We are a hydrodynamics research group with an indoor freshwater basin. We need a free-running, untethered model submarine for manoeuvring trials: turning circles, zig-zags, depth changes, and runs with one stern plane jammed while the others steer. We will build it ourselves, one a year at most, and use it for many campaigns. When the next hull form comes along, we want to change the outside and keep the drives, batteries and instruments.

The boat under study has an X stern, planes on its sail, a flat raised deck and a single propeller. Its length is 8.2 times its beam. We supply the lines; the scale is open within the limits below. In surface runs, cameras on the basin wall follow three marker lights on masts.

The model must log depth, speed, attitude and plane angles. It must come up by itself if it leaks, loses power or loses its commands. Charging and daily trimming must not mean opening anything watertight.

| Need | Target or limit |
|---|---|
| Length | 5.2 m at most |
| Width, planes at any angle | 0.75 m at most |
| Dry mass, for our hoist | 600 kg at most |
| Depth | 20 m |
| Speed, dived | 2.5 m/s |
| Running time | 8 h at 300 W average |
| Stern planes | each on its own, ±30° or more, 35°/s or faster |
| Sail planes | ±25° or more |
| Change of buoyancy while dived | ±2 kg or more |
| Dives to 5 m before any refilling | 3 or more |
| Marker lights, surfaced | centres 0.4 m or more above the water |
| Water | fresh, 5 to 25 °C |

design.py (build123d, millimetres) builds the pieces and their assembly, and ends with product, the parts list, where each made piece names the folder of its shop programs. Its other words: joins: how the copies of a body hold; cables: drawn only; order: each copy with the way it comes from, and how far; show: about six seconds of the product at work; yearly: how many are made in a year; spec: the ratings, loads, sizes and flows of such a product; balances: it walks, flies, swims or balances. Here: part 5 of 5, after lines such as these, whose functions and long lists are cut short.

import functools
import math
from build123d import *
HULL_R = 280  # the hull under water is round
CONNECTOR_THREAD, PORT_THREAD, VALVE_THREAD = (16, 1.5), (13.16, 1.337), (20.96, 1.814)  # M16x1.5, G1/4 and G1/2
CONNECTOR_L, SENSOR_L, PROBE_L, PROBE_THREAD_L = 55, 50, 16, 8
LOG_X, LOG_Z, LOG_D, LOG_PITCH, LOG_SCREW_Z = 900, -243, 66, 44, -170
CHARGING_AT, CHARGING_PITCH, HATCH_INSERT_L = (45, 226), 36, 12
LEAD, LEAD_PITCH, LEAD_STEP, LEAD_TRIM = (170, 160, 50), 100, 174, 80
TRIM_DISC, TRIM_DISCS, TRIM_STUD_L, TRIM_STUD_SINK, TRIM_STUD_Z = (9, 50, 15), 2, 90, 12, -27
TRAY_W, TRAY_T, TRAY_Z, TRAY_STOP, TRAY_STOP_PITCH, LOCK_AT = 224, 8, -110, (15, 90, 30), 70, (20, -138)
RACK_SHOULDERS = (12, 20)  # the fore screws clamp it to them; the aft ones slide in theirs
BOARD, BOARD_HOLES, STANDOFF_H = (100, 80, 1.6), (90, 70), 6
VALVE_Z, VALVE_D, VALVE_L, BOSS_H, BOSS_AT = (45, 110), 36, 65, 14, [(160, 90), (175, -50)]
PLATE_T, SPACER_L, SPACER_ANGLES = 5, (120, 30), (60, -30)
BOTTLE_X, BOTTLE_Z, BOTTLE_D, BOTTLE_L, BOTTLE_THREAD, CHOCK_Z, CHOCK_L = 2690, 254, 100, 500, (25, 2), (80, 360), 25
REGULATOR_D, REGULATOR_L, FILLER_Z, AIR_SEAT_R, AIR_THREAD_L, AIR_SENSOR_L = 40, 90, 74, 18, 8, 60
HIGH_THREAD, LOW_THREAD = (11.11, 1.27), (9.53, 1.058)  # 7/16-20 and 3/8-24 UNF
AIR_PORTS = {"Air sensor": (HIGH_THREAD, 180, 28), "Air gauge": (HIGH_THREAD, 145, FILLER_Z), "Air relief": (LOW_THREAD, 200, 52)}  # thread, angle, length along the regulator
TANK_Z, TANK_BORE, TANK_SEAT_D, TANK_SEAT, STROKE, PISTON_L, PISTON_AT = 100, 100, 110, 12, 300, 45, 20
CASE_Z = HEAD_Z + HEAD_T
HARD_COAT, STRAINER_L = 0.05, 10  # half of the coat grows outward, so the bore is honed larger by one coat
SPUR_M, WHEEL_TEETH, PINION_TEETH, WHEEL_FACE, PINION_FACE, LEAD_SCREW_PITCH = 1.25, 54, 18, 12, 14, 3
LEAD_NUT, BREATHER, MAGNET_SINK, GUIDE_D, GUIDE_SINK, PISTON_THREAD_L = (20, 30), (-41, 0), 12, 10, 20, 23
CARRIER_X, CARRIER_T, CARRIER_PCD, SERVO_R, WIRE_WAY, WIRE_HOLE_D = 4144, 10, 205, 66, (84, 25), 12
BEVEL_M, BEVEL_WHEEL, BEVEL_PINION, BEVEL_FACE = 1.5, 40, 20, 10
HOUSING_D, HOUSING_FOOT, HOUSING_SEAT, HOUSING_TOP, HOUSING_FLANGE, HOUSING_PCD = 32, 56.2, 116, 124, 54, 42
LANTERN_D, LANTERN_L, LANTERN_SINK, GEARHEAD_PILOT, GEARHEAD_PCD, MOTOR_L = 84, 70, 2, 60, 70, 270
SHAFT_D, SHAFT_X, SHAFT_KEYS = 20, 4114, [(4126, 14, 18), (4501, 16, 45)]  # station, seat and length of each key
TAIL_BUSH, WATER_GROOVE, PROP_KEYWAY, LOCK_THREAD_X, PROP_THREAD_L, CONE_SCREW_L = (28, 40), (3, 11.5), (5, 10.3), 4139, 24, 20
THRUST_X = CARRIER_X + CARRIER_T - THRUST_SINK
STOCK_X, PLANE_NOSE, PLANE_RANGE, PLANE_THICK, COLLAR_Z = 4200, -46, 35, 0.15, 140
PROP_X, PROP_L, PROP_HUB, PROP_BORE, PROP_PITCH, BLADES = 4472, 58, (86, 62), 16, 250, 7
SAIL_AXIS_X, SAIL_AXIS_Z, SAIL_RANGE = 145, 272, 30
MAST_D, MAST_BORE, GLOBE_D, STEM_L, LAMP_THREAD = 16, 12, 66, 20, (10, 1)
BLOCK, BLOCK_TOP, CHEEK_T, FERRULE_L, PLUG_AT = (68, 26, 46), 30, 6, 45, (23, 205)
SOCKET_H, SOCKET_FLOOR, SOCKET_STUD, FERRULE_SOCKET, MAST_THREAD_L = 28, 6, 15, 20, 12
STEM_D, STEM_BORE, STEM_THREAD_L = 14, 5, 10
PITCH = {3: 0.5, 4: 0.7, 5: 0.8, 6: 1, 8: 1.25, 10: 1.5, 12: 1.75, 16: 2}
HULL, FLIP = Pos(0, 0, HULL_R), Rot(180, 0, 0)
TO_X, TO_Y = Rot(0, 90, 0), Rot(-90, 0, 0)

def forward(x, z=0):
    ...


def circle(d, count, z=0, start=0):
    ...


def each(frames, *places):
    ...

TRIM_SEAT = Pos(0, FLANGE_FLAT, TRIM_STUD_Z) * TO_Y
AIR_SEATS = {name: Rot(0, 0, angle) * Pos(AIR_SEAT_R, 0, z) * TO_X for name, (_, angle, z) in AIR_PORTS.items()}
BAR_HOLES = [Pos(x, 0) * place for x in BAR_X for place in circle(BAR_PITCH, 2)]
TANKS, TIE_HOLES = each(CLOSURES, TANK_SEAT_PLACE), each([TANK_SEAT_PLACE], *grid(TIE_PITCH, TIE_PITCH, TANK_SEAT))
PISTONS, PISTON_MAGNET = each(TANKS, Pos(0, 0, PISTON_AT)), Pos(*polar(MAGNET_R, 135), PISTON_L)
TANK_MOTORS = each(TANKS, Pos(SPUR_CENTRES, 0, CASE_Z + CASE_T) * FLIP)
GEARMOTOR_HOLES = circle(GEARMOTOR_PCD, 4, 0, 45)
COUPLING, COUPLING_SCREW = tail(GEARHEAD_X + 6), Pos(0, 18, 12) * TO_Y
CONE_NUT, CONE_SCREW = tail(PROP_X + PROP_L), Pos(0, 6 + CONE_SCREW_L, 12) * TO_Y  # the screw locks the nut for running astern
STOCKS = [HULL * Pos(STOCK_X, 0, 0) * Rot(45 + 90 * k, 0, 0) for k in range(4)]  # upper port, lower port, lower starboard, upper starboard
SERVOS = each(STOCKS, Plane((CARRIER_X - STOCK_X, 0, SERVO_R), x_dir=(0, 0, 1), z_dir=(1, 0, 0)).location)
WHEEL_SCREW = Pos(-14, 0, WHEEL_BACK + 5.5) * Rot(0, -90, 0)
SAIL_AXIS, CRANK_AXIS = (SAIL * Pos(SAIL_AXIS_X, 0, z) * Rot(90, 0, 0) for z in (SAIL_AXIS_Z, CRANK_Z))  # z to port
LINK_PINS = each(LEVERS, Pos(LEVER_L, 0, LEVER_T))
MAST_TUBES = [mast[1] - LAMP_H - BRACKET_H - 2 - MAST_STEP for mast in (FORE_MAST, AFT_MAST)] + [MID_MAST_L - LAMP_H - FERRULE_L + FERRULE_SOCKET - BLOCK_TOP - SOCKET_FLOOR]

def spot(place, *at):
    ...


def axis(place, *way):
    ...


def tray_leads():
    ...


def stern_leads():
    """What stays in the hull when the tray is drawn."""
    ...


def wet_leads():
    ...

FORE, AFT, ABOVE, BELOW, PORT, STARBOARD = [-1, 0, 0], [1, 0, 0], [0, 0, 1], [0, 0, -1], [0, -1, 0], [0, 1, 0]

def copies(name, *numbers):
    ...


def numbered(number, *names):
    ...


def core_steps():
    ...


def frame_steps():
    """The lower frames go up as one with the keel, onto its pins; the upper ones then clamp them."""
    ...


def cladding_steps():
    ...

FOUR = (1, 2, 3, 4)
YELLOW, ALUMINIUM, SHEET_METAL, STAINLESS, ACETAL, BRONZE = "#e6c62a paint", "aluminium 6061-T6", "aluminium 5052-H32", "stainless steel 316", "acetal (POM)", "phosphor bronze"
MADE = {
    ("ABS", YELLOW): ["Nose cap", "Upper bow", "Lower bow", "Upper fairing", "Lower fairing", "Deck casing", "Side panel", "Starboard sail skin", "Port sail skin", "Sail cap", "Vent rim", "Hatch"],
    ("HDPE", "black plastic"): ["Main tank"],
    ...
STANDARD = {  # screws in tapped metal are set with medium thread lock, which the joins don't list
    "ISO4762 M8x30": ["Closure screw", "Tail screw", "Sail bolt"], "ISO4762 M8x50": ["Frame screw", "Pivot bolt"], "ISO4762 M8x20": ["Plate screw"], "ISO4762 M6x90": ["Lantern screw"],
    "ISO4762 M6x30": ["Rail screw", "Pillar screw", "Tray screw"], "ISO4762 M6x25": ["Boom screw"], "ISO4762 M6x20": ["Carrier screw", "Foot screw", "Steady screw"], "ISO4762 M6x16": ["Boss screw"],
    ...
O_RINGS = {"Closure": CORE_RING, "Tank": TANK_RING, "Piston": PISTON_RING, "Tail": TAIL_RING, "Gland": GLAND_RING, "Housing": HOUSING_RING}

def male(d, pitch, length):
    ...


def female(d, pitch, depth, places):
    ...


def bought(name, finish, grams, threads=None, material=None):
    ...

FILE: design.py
def piece_list():
    pieces = {name: {"folder": name.lower().replace(" ", "_"), "material": material, "finish": finish} for (material, finish), names in MADE.items() for name in names}
    for name, finish in (("Fore lamp bracket", "black anodised aluminium"), ("Aft lamp bracket", "aluminium")):
        pieces[name] = {"folder": "lamp_bracket", "material": SHEET_METAL, "finish": finish}
    pieces |= {name: {"bought": size, "finish": "stainless steel", "material": STAINLESS} for size, names in STANDARD.items() for name in names}
    pieces |= {f"{name} O-ring": {"bought": f"ORING {bore}x{cord}", "material": "rubber NBR"} for name, (bore, cord) in O_RINGS.items()}
    pieces["Cladding screw"]["finish"], pieces["Hatch screw"]["finish"], pieces["Sail screw"]["finish"] = YELLOW, YELLOW, "dark grey paint"

    shaft_end = PROP_X - SHAFT_X + PROP_L - 2 + PROP_THREAD_L
    pieces["Propeller shaft"]["threads"] = [
        {"male": True, "d": 12, "pitch": PITCH[12], "from": [0, 0, shaft_end], "to": [0, 0, shaft_end + 3.5 - PROP_THREAD_L]},
        {"male": True, "d": 17, "pitch": 1, "from": [0, 0, LOCK_THREAD_X - SHAFT_X], "to": [0, 0, THRUST_X - SHAFT_X - 1]}]
    for end in ("Fore", "Aft"):
        pieces[f"{end} closure"]["threads"] = female(6, 1, 14, TIE_HOLES)
    pieces["Cone nut"]["threads"] = female(12, PITCH[12], PROP_THREAD_L + 2, [FLIP]) + female(5, PITCH[5], CONE_SCREW_L + 1, [CONE_SCREW * Pos(0, 0, 1)])
    pieces["Piston"]["threads"] = female(8, PITCH[8], PISTON_THREAD_L, [Pos(0, 0, PISTON_L)])
    pieces["Core flange"]["threads"] = female(8, PITCH[8], TRIM_STUD_SINK + 2, [TRIM_SEAT])
    pieces["Tray"]["threads"] = female(6, 1, TRAY_T, BAR_HOLES)
    pieces["Mast socket"]["threads"] = male(8, PITCH[8], SOCKET_STUD)
    pieces["Pivot block"]["threads"] = female(8, PITCH[8], 18, [Pos(0, 0, BLOCK_TOP)])
    pieces["Lamp stem"]["threads"] = male(*LAMP_THREAD, STEM_THREAD_L) + [male(*LAMP_THREAD, 0)[0] | {"from": [0, 0, STEM_L], "to": [0, 0, STEM_L + STEM_THREAD_L]}]
    pieces["Mast ferrule"]["threads"] = female(*LAMP_THREAD, 14, [Pos()])

    steel, black = "stainless steel", "black plastic"
    plane_motor, tank_motor = "DC motor 24 V 20 W with planetary gearbox 150:1, 45 mm", "DC motor 24 V 60 W with encoder and planetary gearbox 12:1, 45 mm"
    main_motor, servo = "brushless servo motor 48 V 1000 W with encoder and planetary gearbox 3:1, 80 mm", "underwater rotary servo 24 V 15 W 5 N m, absolute encoder, RS-485"
    screw_set, thrust_bearing = "lead screw Tr12x3 with bronze nut", "angular contact ball bearing 7203 17x40x12"
    air_threads = [thread for name, (size, _, _) in AIR_PORTS.items() for thread in female(*size, AIR_THREAD_L + 2, [AIR_SEATS[name]])]
    return pieces | {
        "Strainer": bought("taper strainer plug R1/4 with gauze of 0.2", steel, 6, male(*PORT_THREAD, STRAINER_L), STAINLESS),
        "Connector": bought("wet-mate bulkhead connector M16 with plug and O-ring, 10 A", "black rubber", 90, male(*CONNECTOR_THREAD, 25)),
        "Depth sensor": bought("pressure sensor 0 to 3 bar, G1/4 with seal ring, 12 V", steel, 110, male(*PORT_THREAD, 12), STAINLESS),
        "Leak probe": bought("leak probe M6, 5 V", "red plastic", 6, male(6, 1, PROBE_THREAD_L)),
        "Anode": bought("magnesium anode 40x20 with M6 stud, for fresh water", "aluminium", 48, male(6, 1, 10)),
        "Test plug": bought("vacuum test plug G1/4 with O-ring", steel, 32, male(*PORT_THREAD, 12), STAINLESS),
        "Relief valve": bought("relief valve G1/4, 0.5 bar, with O-ring", steel, 55, male(*PORT_THREAD, 12), STAINLESS),
        "Doppler log": bought("Doppler velocity log 12 V 3 W, 66 mm", black, 170, female(4, PITCH[4], 10, circle(LOG_PITCH, 2))),
        "Acoustic modem": bought("underwater acoustic modem 12 V 2 W, 56 mm", black, 110, female(4, PITCH[4], 10, circle(LOG_PITCH, 2))),
        "Saddle pad": bought("self-adhesive rubber strip 20x4", "black rubber", 10, material="rubber EPDM"),
        "Glide tape": bought("self-adhesive nylon glide tape 12x0.5", "white plastic", 16, material="PA6") | {"flexible": True},
        "Frame liner": bought("self-adhesive rubber strip 50x4", "black rubber", 150, material="rubber EPDM"),
        **{f"{end} rack screw": bought(f"shoulder screw ISO 7379 8x{length} M6", steel, grams, male(6, 1, 11), STAINLESS) for end, length, grams in zip(("Fore", "Aft"), RACK_SHOULDERS, (12, 15))},
        "Dock plug": bought("floating rack-and-panel plug with guide pins, 3 poles of 70 A and 56 of 10 A, fully mated at a gap of 0 to 3", "grey plastic", 190),
        "Dock socket": bought("rack-and-panel socket, 3 poles of 70 A and 56 of 10 A", "grey plastic", 170),
        "Battery": bought("LiFePO4 battery 12.8 V 60 Ah for series use, 60 A, with protection circuit, thermistor and terminal covers", "dark grey plastic", 6800),
        "Battery liner": bought("self-adhesive sponge rubber strip 3x2", "black rubber", 3, material="rubber EPDM"),
        "Computer": bought("fanless real-time computer with logger and analogue inputs, 12 V 20 W", "black anodised aluminium", 900),
        "Radio modem": bought("radio modem 5 V 3 W", "blue paint", 150),
        "Inertial unit": bought("inertial measurement unit 5 V 2 W", "orange paint", 220),
        "Contactor": bought("DC contactor 48 V 100 A, coil 24 V 3 W, pulling in at two thirds", black, 380),
        "Fuse": bought("fuse 58 V 60 A and charging fuse 10 A with blocking diode, in one covered holder", black, 70),
        "Backup battery": bought("NiMH battery pack 19.2 V 2 Ah with fuse", "green plastic", 520),
        "Backup charger": bought("NiMH charger module for 16 cells, 0.5 A from 36 to 60 V, with cut-off", black, 60),
        "Propeller drive": bought("brushless servo drive 48 V 30 A, 60 A peak", "black anodised aluminium", 850),
        "Converter 24V": bought("isolated DC-DC converter 48 V to 24 V 20 A, remote on, fused input and outputs", "aluminium", 480),
        "Converter 12V": bought("isolated DC-DC converter 48 V to 12 V 4 A, remote on, fused input", "aluminium", 110),
        "Converter 5V": bought("isolated DC-DC converter 48 V to 5 V 3 A, remote on, fused input", "aluminium", 110),
        "Standoff": bought("hexagon standoff M3x6, male and female", "brass", 1.2, male(3, 0.5, 6) + female(3, 0.5, 5, [Pos(0, 0, STANDOFF_H)])),
        "Wear band": bought("PTFE piston guide strip 10x1.5, cut for a 100 bore", "brown plastic", 12, material="PTFE") | {"flexible": True},
        "Piston magnet": {"bought": "MAGNET 6x6"},
        "Stock magnet": {"bought": "MAGNET 6x3"},  # magnetised across its diameter
        "Lead screw": bought(screw_set, steel, 250, male(8, PITCH[8], 21), STAINLESS),
        "Lead nut": bought(screw_set, "bronze", 55, material=BRONZE),
        "Tank bearing outer": {"bought": "BEARING 6005"},
        "Tank bearing inner": {"bought": "BEARING 6005"},
        "Tank motor": bought(tank_motor, "dark grey paint", 820, female(4, PITCH[4], 10, GEARMOTOR_HOLES)),
        "Tank motor shaft": bought(tank_motor, "steel", 25),
        "Reed switch": bought("reed switch 24 V with tie-rod clip", black, 8),
        "Tank boss": bought("spin-weld boss with blind M6 insert", black, 14, female(6, 1, BOSS_H - 1, [Pos(0, 0, BOSS_H)]), "HDPE"),
        "Valve boss": bought("spin-weld fitting G1/2", black, 16, female(*VALVE_THREAD, BOSS_H, [Pos(0, 0, BOSS_H)]), "HDPE"),
        **{f"{duty} valve": bought(f"submersible solenoid valve G1/2, normally shut, orifice {orifice}, 24 V 8 W, pulling in at two thirds", steel, 320, male(*VALVE_THREAD, 12))
           for duty, orifice in (("Vent", 12), ("Blow", 1.5))},
        **{f"{end} spacer": bought(f"hexagon spacer M8x{length}, male and female", steel, round(1.15 * length), male(8, PITCH[8], 14) + female(8, PITCH[8], 18, [Pos(0, 0, length)]), STAINLESS)
           for end, length in zip(("Fore", "Aft"), SPACER_L)},
        "Plate stud": bought("shoulder screw ISO 7379 10x6 M8", steel, 19, male(8, PITCH[8], 13), STAINLESS),
        "Air bottle": bought("steel diving cylinder 3 l 232 bar, M25x2, filled with air", "dark grey paint", 4400, female(*BOTTLE_THREAD, 25, [Pos(0, 0, BOTTLE_L)])),
        "Regulator": bought("cylinder valve M25x2 with regulator for 8 bar over the water, filler, burst disc, two high and three low pressure ports", "chrome", 750, male(*BOTTLE_THREAD, 22) + air_threads),
        "Air sensor": bought("submersible pressure transducer 0 to 300 bar, 7/16-20 UNF with O-ring, supply 9 to 30 V, signal 0.5 to 4.5", steel, 80, male(*HIGH_THREAD, AIR_THREAD_L), STAINLESS),
        "Air gauge": bought("submersible button contents gauge 0 to 300 bar, 7/16-20 UNF with O-ring", "chrome", 35, male(*HIGH_THREAD, AIR_THREAD_L)),
        "Air relief": bought("over-pressure relief valve 11 bar, 3/8-24 UNF with O-ring", steel, 25, male(*LOW_THREAD, AIR_THREAD_L), STAINLESS),
        "Bottle band": bought("rubber-lined stainless band clamp, 20 wide", steel, 210) | {"flexible": True},
        "Shaft seal": bought("rotary lip seal 20x35x7, pressure type for 5 bar", "black rubber", 8, material="rubber NBR"),
        "Thrust bearing outer": bought(thrust_bearing, "steel", 45),
        "Thrust bearing inner": bought(thrust_bearing, "steel", 20),
        "Lock nut": bought("self-locking bearing nut KM3 M17x1", "steel", 13, female(17, 1, 5, [FLIP])),
        "Coupling key": bought("parallel key DIN 6885 5x5x18", steel, 3, material=STAINLESS),
        "Propeller key": bought("parallel key DIN 6885 5x5x45", steel, 9, material=STAINLESS),
        "Plane pin": bought("spring pin ISO 8752 5x28", steel, 2.7, material=STAINLESS),
        "Sail pin": bought("spring pin ISO 8752 4x24", steel, 1.5, material=STAINLESS),
        "Bridge grommet": bought("open grommet for a 72 hole in 3 sheet", "black rubber", 18, material="rubber EPDM"),
        "Carrier grommet": bought("open grommet for a 12 hole in 10 plate", "black rubber", 1.5, material="rubber EPDM"),
        "Shelf buffer": {"bought": "FOOT 16x5"},
        "Stock key": bought("parallel key DIN 6885 4x4x14", steel, 1.7, material=STAINLESS),
        "Propeller motor": bought(main_motor, "black paint", 5900, female(6, 1, 15, circle(GEARHEAD_PCD, 4, 0, 45))),
        "Propeller motor shaft": bought(main_motor, "steel", 130),
        "Coupling": bought("flexible jaw coupling 40 mm 17 N m, keyed bores 20 and 14", "aluminium", 150, female(5, PITCH[5], 10, [COUPLING_SCREW * Pos(0, 0, 2)])),
        "Lip seal": bought("rotary lip seal 16x26x7, pressure type for 5 bar", "black rubber", 4, material="rubber NBR"),
        "Bevel wheel": bought("bevel gear module 1.5, 40 teeth, hardened, keyed bore 12", "steel", 170, female(5, PITCH[5], 9, [Pos(0, 0, -SERVO_R) * WHEEL_SCREW * Pos(0, 0, 1)])),
        "Bevel pinion": bought("bevel gear module 1.5, 20 teeth, hardened, keyed bore 10", "steel", 55, female(4, PITCH[4], 6, [Pos(11, 0, -37) * TO_X])),
        "Plane motor": bought(plane_motor, "dark grey paint", 850, female(4, PITCH[4], 10, GEARMOTOR_HOLES)),
        "Plane motor shaft": bought(plane_motor, "steel", 25),
        "Stock encoder": bought("magnetic absolute encoder 5 V, 12 bit", black, 8),
        "Lifting eye": bought("lifting eye bolt DIN 580 M16", steel, 280, male(16, 2, 27), STAINLESS),  # 700 kg each; the shackles go in through the hatches
        "Trim weight": bought("coated lead brick 170x160x50 with two M8 inserts", "dark grey paint", 15400, female(8, PITCH[8], 20, each(circle(LEAD_PITCH, 2), FLIP)), "lead"),
        "Trim block": bought("coated lead block 130x64x30 with two M8 inserts", "dark grey paint", 2800, female(8, PITCH[8], 20, each(circle(LEAD_PITCH, 2), FLIP)), "lead"),
        "Trim disc": bought("coated lead disc 50x15 with a 9 hole", "dark grey paint", 320, material="lead"),
        "Charging socket": bought("wet-mate socket 60 V 10 A with foot and blanking cap", "black rubber", 60),
        "Sliding screw": bought("low-head shoulder screw 6x3 M5, head 14", YELLOW, 5, male(5, PITCH[5], 9), STAINLESS),
        "Hatch insert": bought("threaded insert M5 in M8, 12 long", steel, 3, male(8, PITCH[8], HATCH_INSERT_L) + female(5, PITCH[5], HATCH_INSERT_L, [Pos()]), STAINLESS),
        "Cap trip": bought("self-adhesive trip tape 3.5x0.5", "#3a3420 plastic", 0.5, material="PET") | {"flexible": True},
        "Magnetic switch": bought("potted latching magnetic switch, one changeover and one closing pole, 60 V 0.5 A", black, 20),
        "Wide washer": bought("large washer ISO 7093 M6", steel, 3, material=STAINLESS),
        "Pivot washer": bought("large washer ISO 7093 M5", steel, 1.2, material=STAINLESS),
        "Sail washer": bought("large washer ISO 7093 M8", steel, 6, material=STAINLESS),
        "Sail servo": bought(servo, "black anodised aluminium", 620),
        "Sail servo shaft": bought(servo, steel, 36),
        "Link washer": bought("PTFE thrust washer 6x12x1.5", "white plastic", 0.3, material="PTFE"),
        "Link screw": bought("shoulder screw ISO 7379 6x6 M5", steel, 5, male(5, PITCH[5], 9.5), STAINLESS),
        "Aerial": bought("sealed whip aerial with M6 stud", black, 45, male(6, 1, 12)),
        "Foot insert": {"bought": "INSERT M6x10"},
        **{f"{end} mast": bought(f"carbon tube 16x12, {length} long", "#26262a plastic", round(0.14 * length)) for end, length in zip(("Fore", "Aft", "Middle"), MAST_TUBES)},
        "Marker globe": bought("sealed LED marker lamp 24 V 1 W, opal globe 66 mm", "white plastic", 45, female(*LAMP_THREAD, 12, [FLIP])),
        "Mast tie": bought("cable tie 5 wide", black, 1, material="PA6") | {"flexible": True},
        "Lead tape": bought("waterproof self-adhesive tape", "#e6c62a plastic", 0.5, material="PVC") | {"flexible": True},
        "Mast connector": bought("sealed inline connector, 2 poles", black, 35),
    }


def join_list():
    joins = [["Boom-1", "Boom foot-1", "weld"]]  # a TIG fillet
    # Watertight TIG fillets all round: leg 7, two passes of 5356 with staggered stops, sized for the softened metal, and dye-penetrant tested
    joins += [[name, "Core tube-1", "weld"] for name in copies("Core flange", 1, 2)]
    joins += [[f"Mast tie-{n}", f"{end} mast-1", "clamp"] for n, end in enumerate(("Fore", "Aft", "Aft"), 1)]
    joins += [[f"{boss} boss-{k + 1}", f"Main tank-{k // count + 1}", "weld"] for boss, count in (("Tank", 8), ("Valve", 2)) for k in range(2 * count)]  # spun in
    for n in FOUR:
        joins += [[name, f"Saddle-{n}", "glue"] for name in copies("Saddle pad", 2 * n - 1, 2 * n)]
        joins += [[f"Frame liner-{n}", f"Upper frame-{n}", "glue"], [f"Frame liner-{n + 4}", f"Lower frame-{n}", "glue"]]
        joins += [[f"Reed switch-{n}", f"Tie rod-{2 if n < 3 else 6}", "clamp"], [f"Stock magnet-{n}", f"Plane stock-{n}", "glue"], [f"Keel pad-{n}", "Keel rail-1", "glue"]]
        joins += [[f"Battery liner-{n}", "Tray-1", "glue"]]
        joins += [[name, f"Stock housing-{n}", "press"] for name in (*copies("Stock bush", 2 * n - 1, 2 * n), f"Lip seal-{n}")]
        joins += [[name, f"Stern plane-{n}", "press"] for name in numbered(n, "Plane pin", "Stop pin")]
        joins += [[name, f"Stern plane-{n}", "glue"] for name in (*copies("Plane trip", 2 * n - 1, 2 * n), f"Tip trip-{n}")]
    for n, end in ((1, "Fore"), (2, "Aft")):
        joins += [[name, "Core tube-1", "glue"] for name in numbered(n, "Foam block", "Bottle chock")]
        joins += [[f"Glide tape-{n}", f"Tray rail-{n}", "glue"], [f"Lead tape-{n}", ("Upper bow-1", "Deck casing-1")[n - 1], "glue"]]
        joins += [[f"Bottle band-{n}", name, "clamp"] for name in numbered(1, "Air bottle", "Core tube")]
        joins += [[name, f"Piston-{n}", "glue"] for name in numbered(n, "Piston magnet", "Lead screw") + copies("Guide rod", 2 * n - 1, 2 * n)]  # high-strength retainer, in the screw's thread too
        joins += [[f"Lead nut-{n}", f"Nut wheel-{n}", "glue"], [f"Sail bush-{n}", "Sail yoke-1", "press"]]
        joins += [[name, f"Tank head-{n}", "press"] for part in ("Case dowel", "Guide bush") for name in copies(part, 2 * n - 1, 2 * n)]
        joins += [[f"Keel pin-{n}", f"Core flange-{n}", "press"]]
        joins += [[name, f"Nut wheel-{n}", "press"] for name in copies("Tank bearing inner", 2 * n - 1, 2 * n)]
        joins += [[f"Sail pin-{n}", f"Sail lever-{n}", "press"], [f"Sail pin-{n + 2}", f"Sail plane-{n}", "press"]]
        joins += [[f"Mast plug-{n}", f"{end} mast-1", "glue"], [f"{end} mast foot-1", f"{end} mast-1", "clamp"]]
        joins += [[name, f"{end} mast foot-1", "press"] for name in copies("Foot insert", 2 * n - 1, 2 * n)]  # knurled, and melted in
    pressed = [("Tail bush", "Tail cone"), ("Carrier dowel", "Tail cone")]
    joins += [[name, "Gland-1", "press"] for name in copies("Shaft seal", 1, 2)]
    # The port sail skin is only screwed on, as the cover of the servo; the tape that closes the seams for a run is left off
    bonded = [
        ("Upper bow", "Lower bow"), ("Nose cap", "Upper bow"), ("Nose cap", "Lower bow"), ("Magnetic switch", "Deck casing"), ("Shelf buffer", "Board shelf"),
        ("Sail cap", "Starboard sail skin"), ("Sail trip", "Starboard sail skin"), ("Cap trip", "Sail cap"), ("Vent rim", "Sail cap"),
        ("Middle mast", "Mast socket"), ("Mast ferrule", "Middle mast"), ("Plug clip", "Middle mast"), ("Mast connector", "Plug clip")]
    return joins + [[*numbered(1, *pair), "press"] for pair in pressed] + [[*numbered(1, *pair), "glue"] for pair in bonded] + [["Sail trip-2", "Port sail skin-1", "glue"]]


def hinge(name, place, swing=None, on="hull"):
    return {"name": name, "type": "hinge", "on": on, "moves": name, "at": list(place.position), "axis": axis(place)} | ({"range": [-swing, swing]} if swing else {})


def mechanism():
    # Propeller: 3.2 N m at 3000 rpm through 3:1 gives 9 N m, held to 900 rpm; with its 250 pitch that is about 230 N and 2.5 m/s with the masts on.
    # The middle mast's rake is set by hand and held by its bolt, which squeezes the fork; it is listed with the hull
    bodies = {
        "hull": ["Core tube-1"],
        "propeller": numbered(1, "Propeller", "Propeller shaft", "Cone nut", "Cone screw", "Propeller key", "Coupling key", "Coupling", "Coupling screw", "Propeller motor shaft", "Lock nut", "Propeller washer")
        + copies("Thrust bearing inner", 1, 2),
        "sail planes": ["Sail shaft-1", *numbered(2, "Sail lever", "Link screw", "Link washer"), *copies("Sail plane", 1, 2), *copies("Sail pin", 2, 3, 4)],
        "sail crank": numbered(1, "Sail servo shaft", "Sail lever", "Link screw", "Link washer", "Sail pin"),
        "sail link": ["Sail link-1"],
    }
    joints = [hinge("propeller", forward(PROP_X + PROP_L / 2)), hinge("sail planes", SAIL_AXIS, SAIL_RANGE), hinge("sail crank", CRANK_AXIS), hinge("sail link", LINK_PINS[1], on="sail planes")]
    drives = [
        {"joint": "propeller", "by": ["Propeller motor-1", "Propeller motor shaft-1"], "rated": 9, "peak": 17, "speed": 5400, "brake": False},
        {"joint": "sail planes", "by": ["Sail servo-1", "Sail servo shaft-1"], "rated": 5, "peak": 8, "speed": 40, "brake": False},
    ]
    couples, stops = [], []
    # Stern planes: 0.042 N m through 150:1 and 2:1, at 66% in all, gives 8 N m; a stalled plane at 2.5 m/s asks 5.5 with its bushes.
    for n, stock, servo in zip(FOUR, STOCKS, SERVOS):
        plane, pinion = f"stern plane {n}", f"plane pinion {n}"
        bodies[plane] = numbered(n, "Stern plane", "Plane stock", "Stock key", "Stock magnet", "Bevel wheel", "Wheel screw", "Stock clip", "Plane pin", "Stop pin", "Thrust collar", "Tip trip")
        bodies[plane] += copies("Plane trip", 2 * n - 1, 2 * n)
        bodies[pinion] = numbered(n, "Plane motor shaft", "Bevel pinion", "Pinion screw")
        joints += [hinge(plane, stock * Pos(0, 0, HOUSING_SEAT), PLANE_RANGE), hinge(pinion, servo)]
        couples.append({"follows": pinion, "drive": plane, "ratio": -BEVEL_WHEEL / BEVEL_PINION, "between": numbered(n, "Bevel pinion", "Bevel wheel")})
        stops += [{"joint": plane, "at": end, "between": numbered(n, "Stop pin", "Stock housing")} for end in (-PLANE_RANGE, PLANE_RANGE)]
        drives.append({"joint": plane, "by": numbered(n, "Plane motor", "Plane motor shaft"), "rated": 8, "peak": 15, "speed": 40, "brake": False})
    # Ballast: 1 N m at 390 rpm through 3:1 and a lead of 3, at 30%, gives 1.8 kN at 6.5 mm/s; the water at 20 m, the two seals and the guides ask 1.76 kN.
    for n, end, tank, motor in zip((1, 2), ("Fore", "Aft"), TANKS, TANK_MOTORS):
        ballast, nut, pinion = (f"{end.lower()} {part}" for part in ("ballast", "nut", "tank pinion"))
        bodies[ballast] = numbered(n, "Piston", "Wear band", "Piston magnet", "Lead screw") + copies("Guide rod", 2 * n - 1, 2 * n) + copies("Piston O-ring", 2 * n - 1, 2 * n)
        bodies[nut] = numbered(n, "Nut wheel", "Lead nut") + copies("Tank bearing inner", 2 * n - 1, 2 * n)
        bodies[pinion] = [*numbered(n, "Tank motor shaft", "Tank pinion"), f"Pinion screw-{4 + n}"]
        joints += [hinge(ballast, PISTONS[n - 1]) | {"type": "slide", "range": [-PISTON_AT, STROKE - PISTON_AT]}, hinge(nut, tank * Pos(0, 0, CASE_Z)), hinge(pinion, motor * FLIP)]
        couples += [
            {"follows": nut, "drive": ballast, "ratio": -360 / LEAD_SCREW_PITCH, "between": numbered(n, "Lead nut", "Lead screw"), "unit": True},
            {"follows": pinion, "drive": nut, "ratio": -WHEEL_TEETH / PINION_TEETH, "between": numbered(n, "Tank pinion", "Nut wheel")}]
        stops += [{"joint": ballast, "at": -PISTON_AT, "between": [f"Piston-{n}", f"{end} closure-1"]}, {"joint": ballast, "at": STROKE - PISTON_AT, "between": numbered(n, "Piston", "Tank head")}]
        drives.append({"joint": ballast, "by": numbered(n, "Tank motor", "Tank motor shaft"), "rated": 1800, "peak": 2300, "speed": 6.5, "brake": False})
    loops = [{"between": ["sail link", "sail crank"], "at": list(LINK_PINS[0].position), "axis": axis(LINK_PINS[0])}]
    return {"bodies": bodies, "joints": joints, "couples": couples, "stops": stops, "loops": loops, "drives": drives}


def helm(rudder, dive):
    """The X stern's mixer: each plane takes the sum of the course and the depth demand."""
    shares = ((1, 1), (-1, 1), (-1, -1), (1, -1))
    return {f"stern plane {n}": a * rudder - b * dive for n, (a, b) in zip(FOUR, shares)} | {"sail planes": dive}


product = {
    "name": "Free-running model submarine",
    "yearly": 1,
    "balances": True,
    "pieces": piece_list(),
    "joins": join_list(),
    **mechanism(),
    # 48 V (51.2 nominal), 60 A: four batteries in series > fuse > contactor > propeller drive (30 A, 60 A peak; 10 mm2 leads). The three converters hang on the fuse, ahead of the contactor.
    #   The socket under the fore hatch > connector 7 > 10 A fuse and diode charges the batteries, which give off no gas; it also feeds the backup battery's charger.
    #   Every lead to the stern passes the dock at the tray's aft end; the drive's power and encoder leads run on down the tail tube to the motor.
    # 24 V, 20 A (15.5 A at the most): converter > J1 of each board, by a fused output each.
    #   Plane board: J3 to J6 > plane motors (1 A each, limited to 1.8 A, which is 15 N m); J7 to J10 < stock encoders.
    #   Ballast board: J3, J5 > tank motors (2.5 A each, limited to 3.2 A); J7, J9 < their encoders; J10, J8 < reed switches; J11 > connector 1 > sail servo.
    #   Safety board: J5 > contactor coil; J6 > connectors 2, 3, 11 > marker lamps; J12, J4 > connectors 8, 12 > vent and blow valves (0.33 A each);
    #   J7, J8, J9 < leak probes in tail cone and core; J10 < connector 4 < magnetic switch; J13 < connector 10 < air sensor.
    #   Servo, lamps, coil, air sensor and each tank's valves have a resetting fuse of their own.
    # 19.2 V, 2 Ah: backup battery > safety board J3, for its controller, the magnetic switch, the air sensor and the valves.
    #   The controller cuts it off only when the switch's off contact is closed, and under 16 V.
    # 12 V, 4 A: converter > computer, which feeds and reads the depth sensors, the Doppler log (connector 6) and the acoustic modem (connector 9).
    # 5 V, 3 A: converter > inertial unit and radio modem; connector 5 > aerial. RS-485 links the computer with the boards and the propeller drive; only the servo's lead has the 24 V core.
    # Plugs on the boards, by JST series and ways: VH 3 for the 24 V supply; VH 2 for motors and lamps; XH 2 for the backup battery; XH 3 for valves;
    #   XH 4 for the bus and the 5 V sensors; XH 5 for servo and air sensor; PH 2 for the contactor coil; PH 3 for the magnetic switch.
    # Stop: the magnetic switch is worked with a hand magnet through the deck. Its closing pole starts the converters from the main batteries.
    #   Its changeover pole is fed from the backed-up rail: the on contact lies in series with the contactor's coil, and the controller reads both contacts, and the 24 V ahead of the diodes.
    #   An abort by radio or acoustic modem, a wet probe, a silent computer, a lost 24 V with the switch on, or a cut switch lead (neither contact) drops the contactor, and the board blows both main tanks.
    # Air: the safety board reads the bottle. Under 110 bar, or without a signal, it keeps the vents shut; dived, it aborts at 90. It ends a blow once the bottle has fallen by what the depth asks, 72 bar at most.
    # Leads inside the hull are drawn without their ties, and without the slack and inline plugs where they leave the closures, the tail and the casing
    "cables": tray_leads() + stern_leads() + wet_leads(),
    "order": core_steps() + frame_steps() + cladding_steps(),
    "show": [
        {"move": {"propeller": 540, "fore ballast": 200, "aft ballast": 200, **helm(0, 25)}, "seconds": 1.5},
        {"move": {"propeller": 1080, **helm(30, 0)}, "seconds": 1.2},
        {"move": {"propeller": 1620, **helm(-30, 0)}, "seconds": 1.5},
        {"move": {"propeller": 2160, "fore ballast": 0, "aft ballast": 0, **helm(0, -25)}, "seconds": 1.5},
        {"move": {"propeller": 2520, **helm(0, 0)}, "seconds": 0.8},
    ],
    "spec": {
        "size": [4600, 2 * HULL_R, None],
        "grams": 530000,
        "volts": 48,
        "watts": 300,
        "run_hours": 8,
        "loads": [  # at 20 m depth and 2.5 m/s
            {"in": "Tank cylinder-1", "bar": 2},
            {"joint": "propeller", "newton_metres": 9},
            {"on": "Stern plane-1", "newtons": 150, "way": axis(STOCKS[0], 0, 1, 0), "at": list(spot(STOCKS[0], 0, 0, 250))},
            {"on": "Sail plane-1", "newtons": 85, "way": BELOW, "at": list(spot(SAIL_AXIS, 0, 0, 160))},
        ],
    },
}
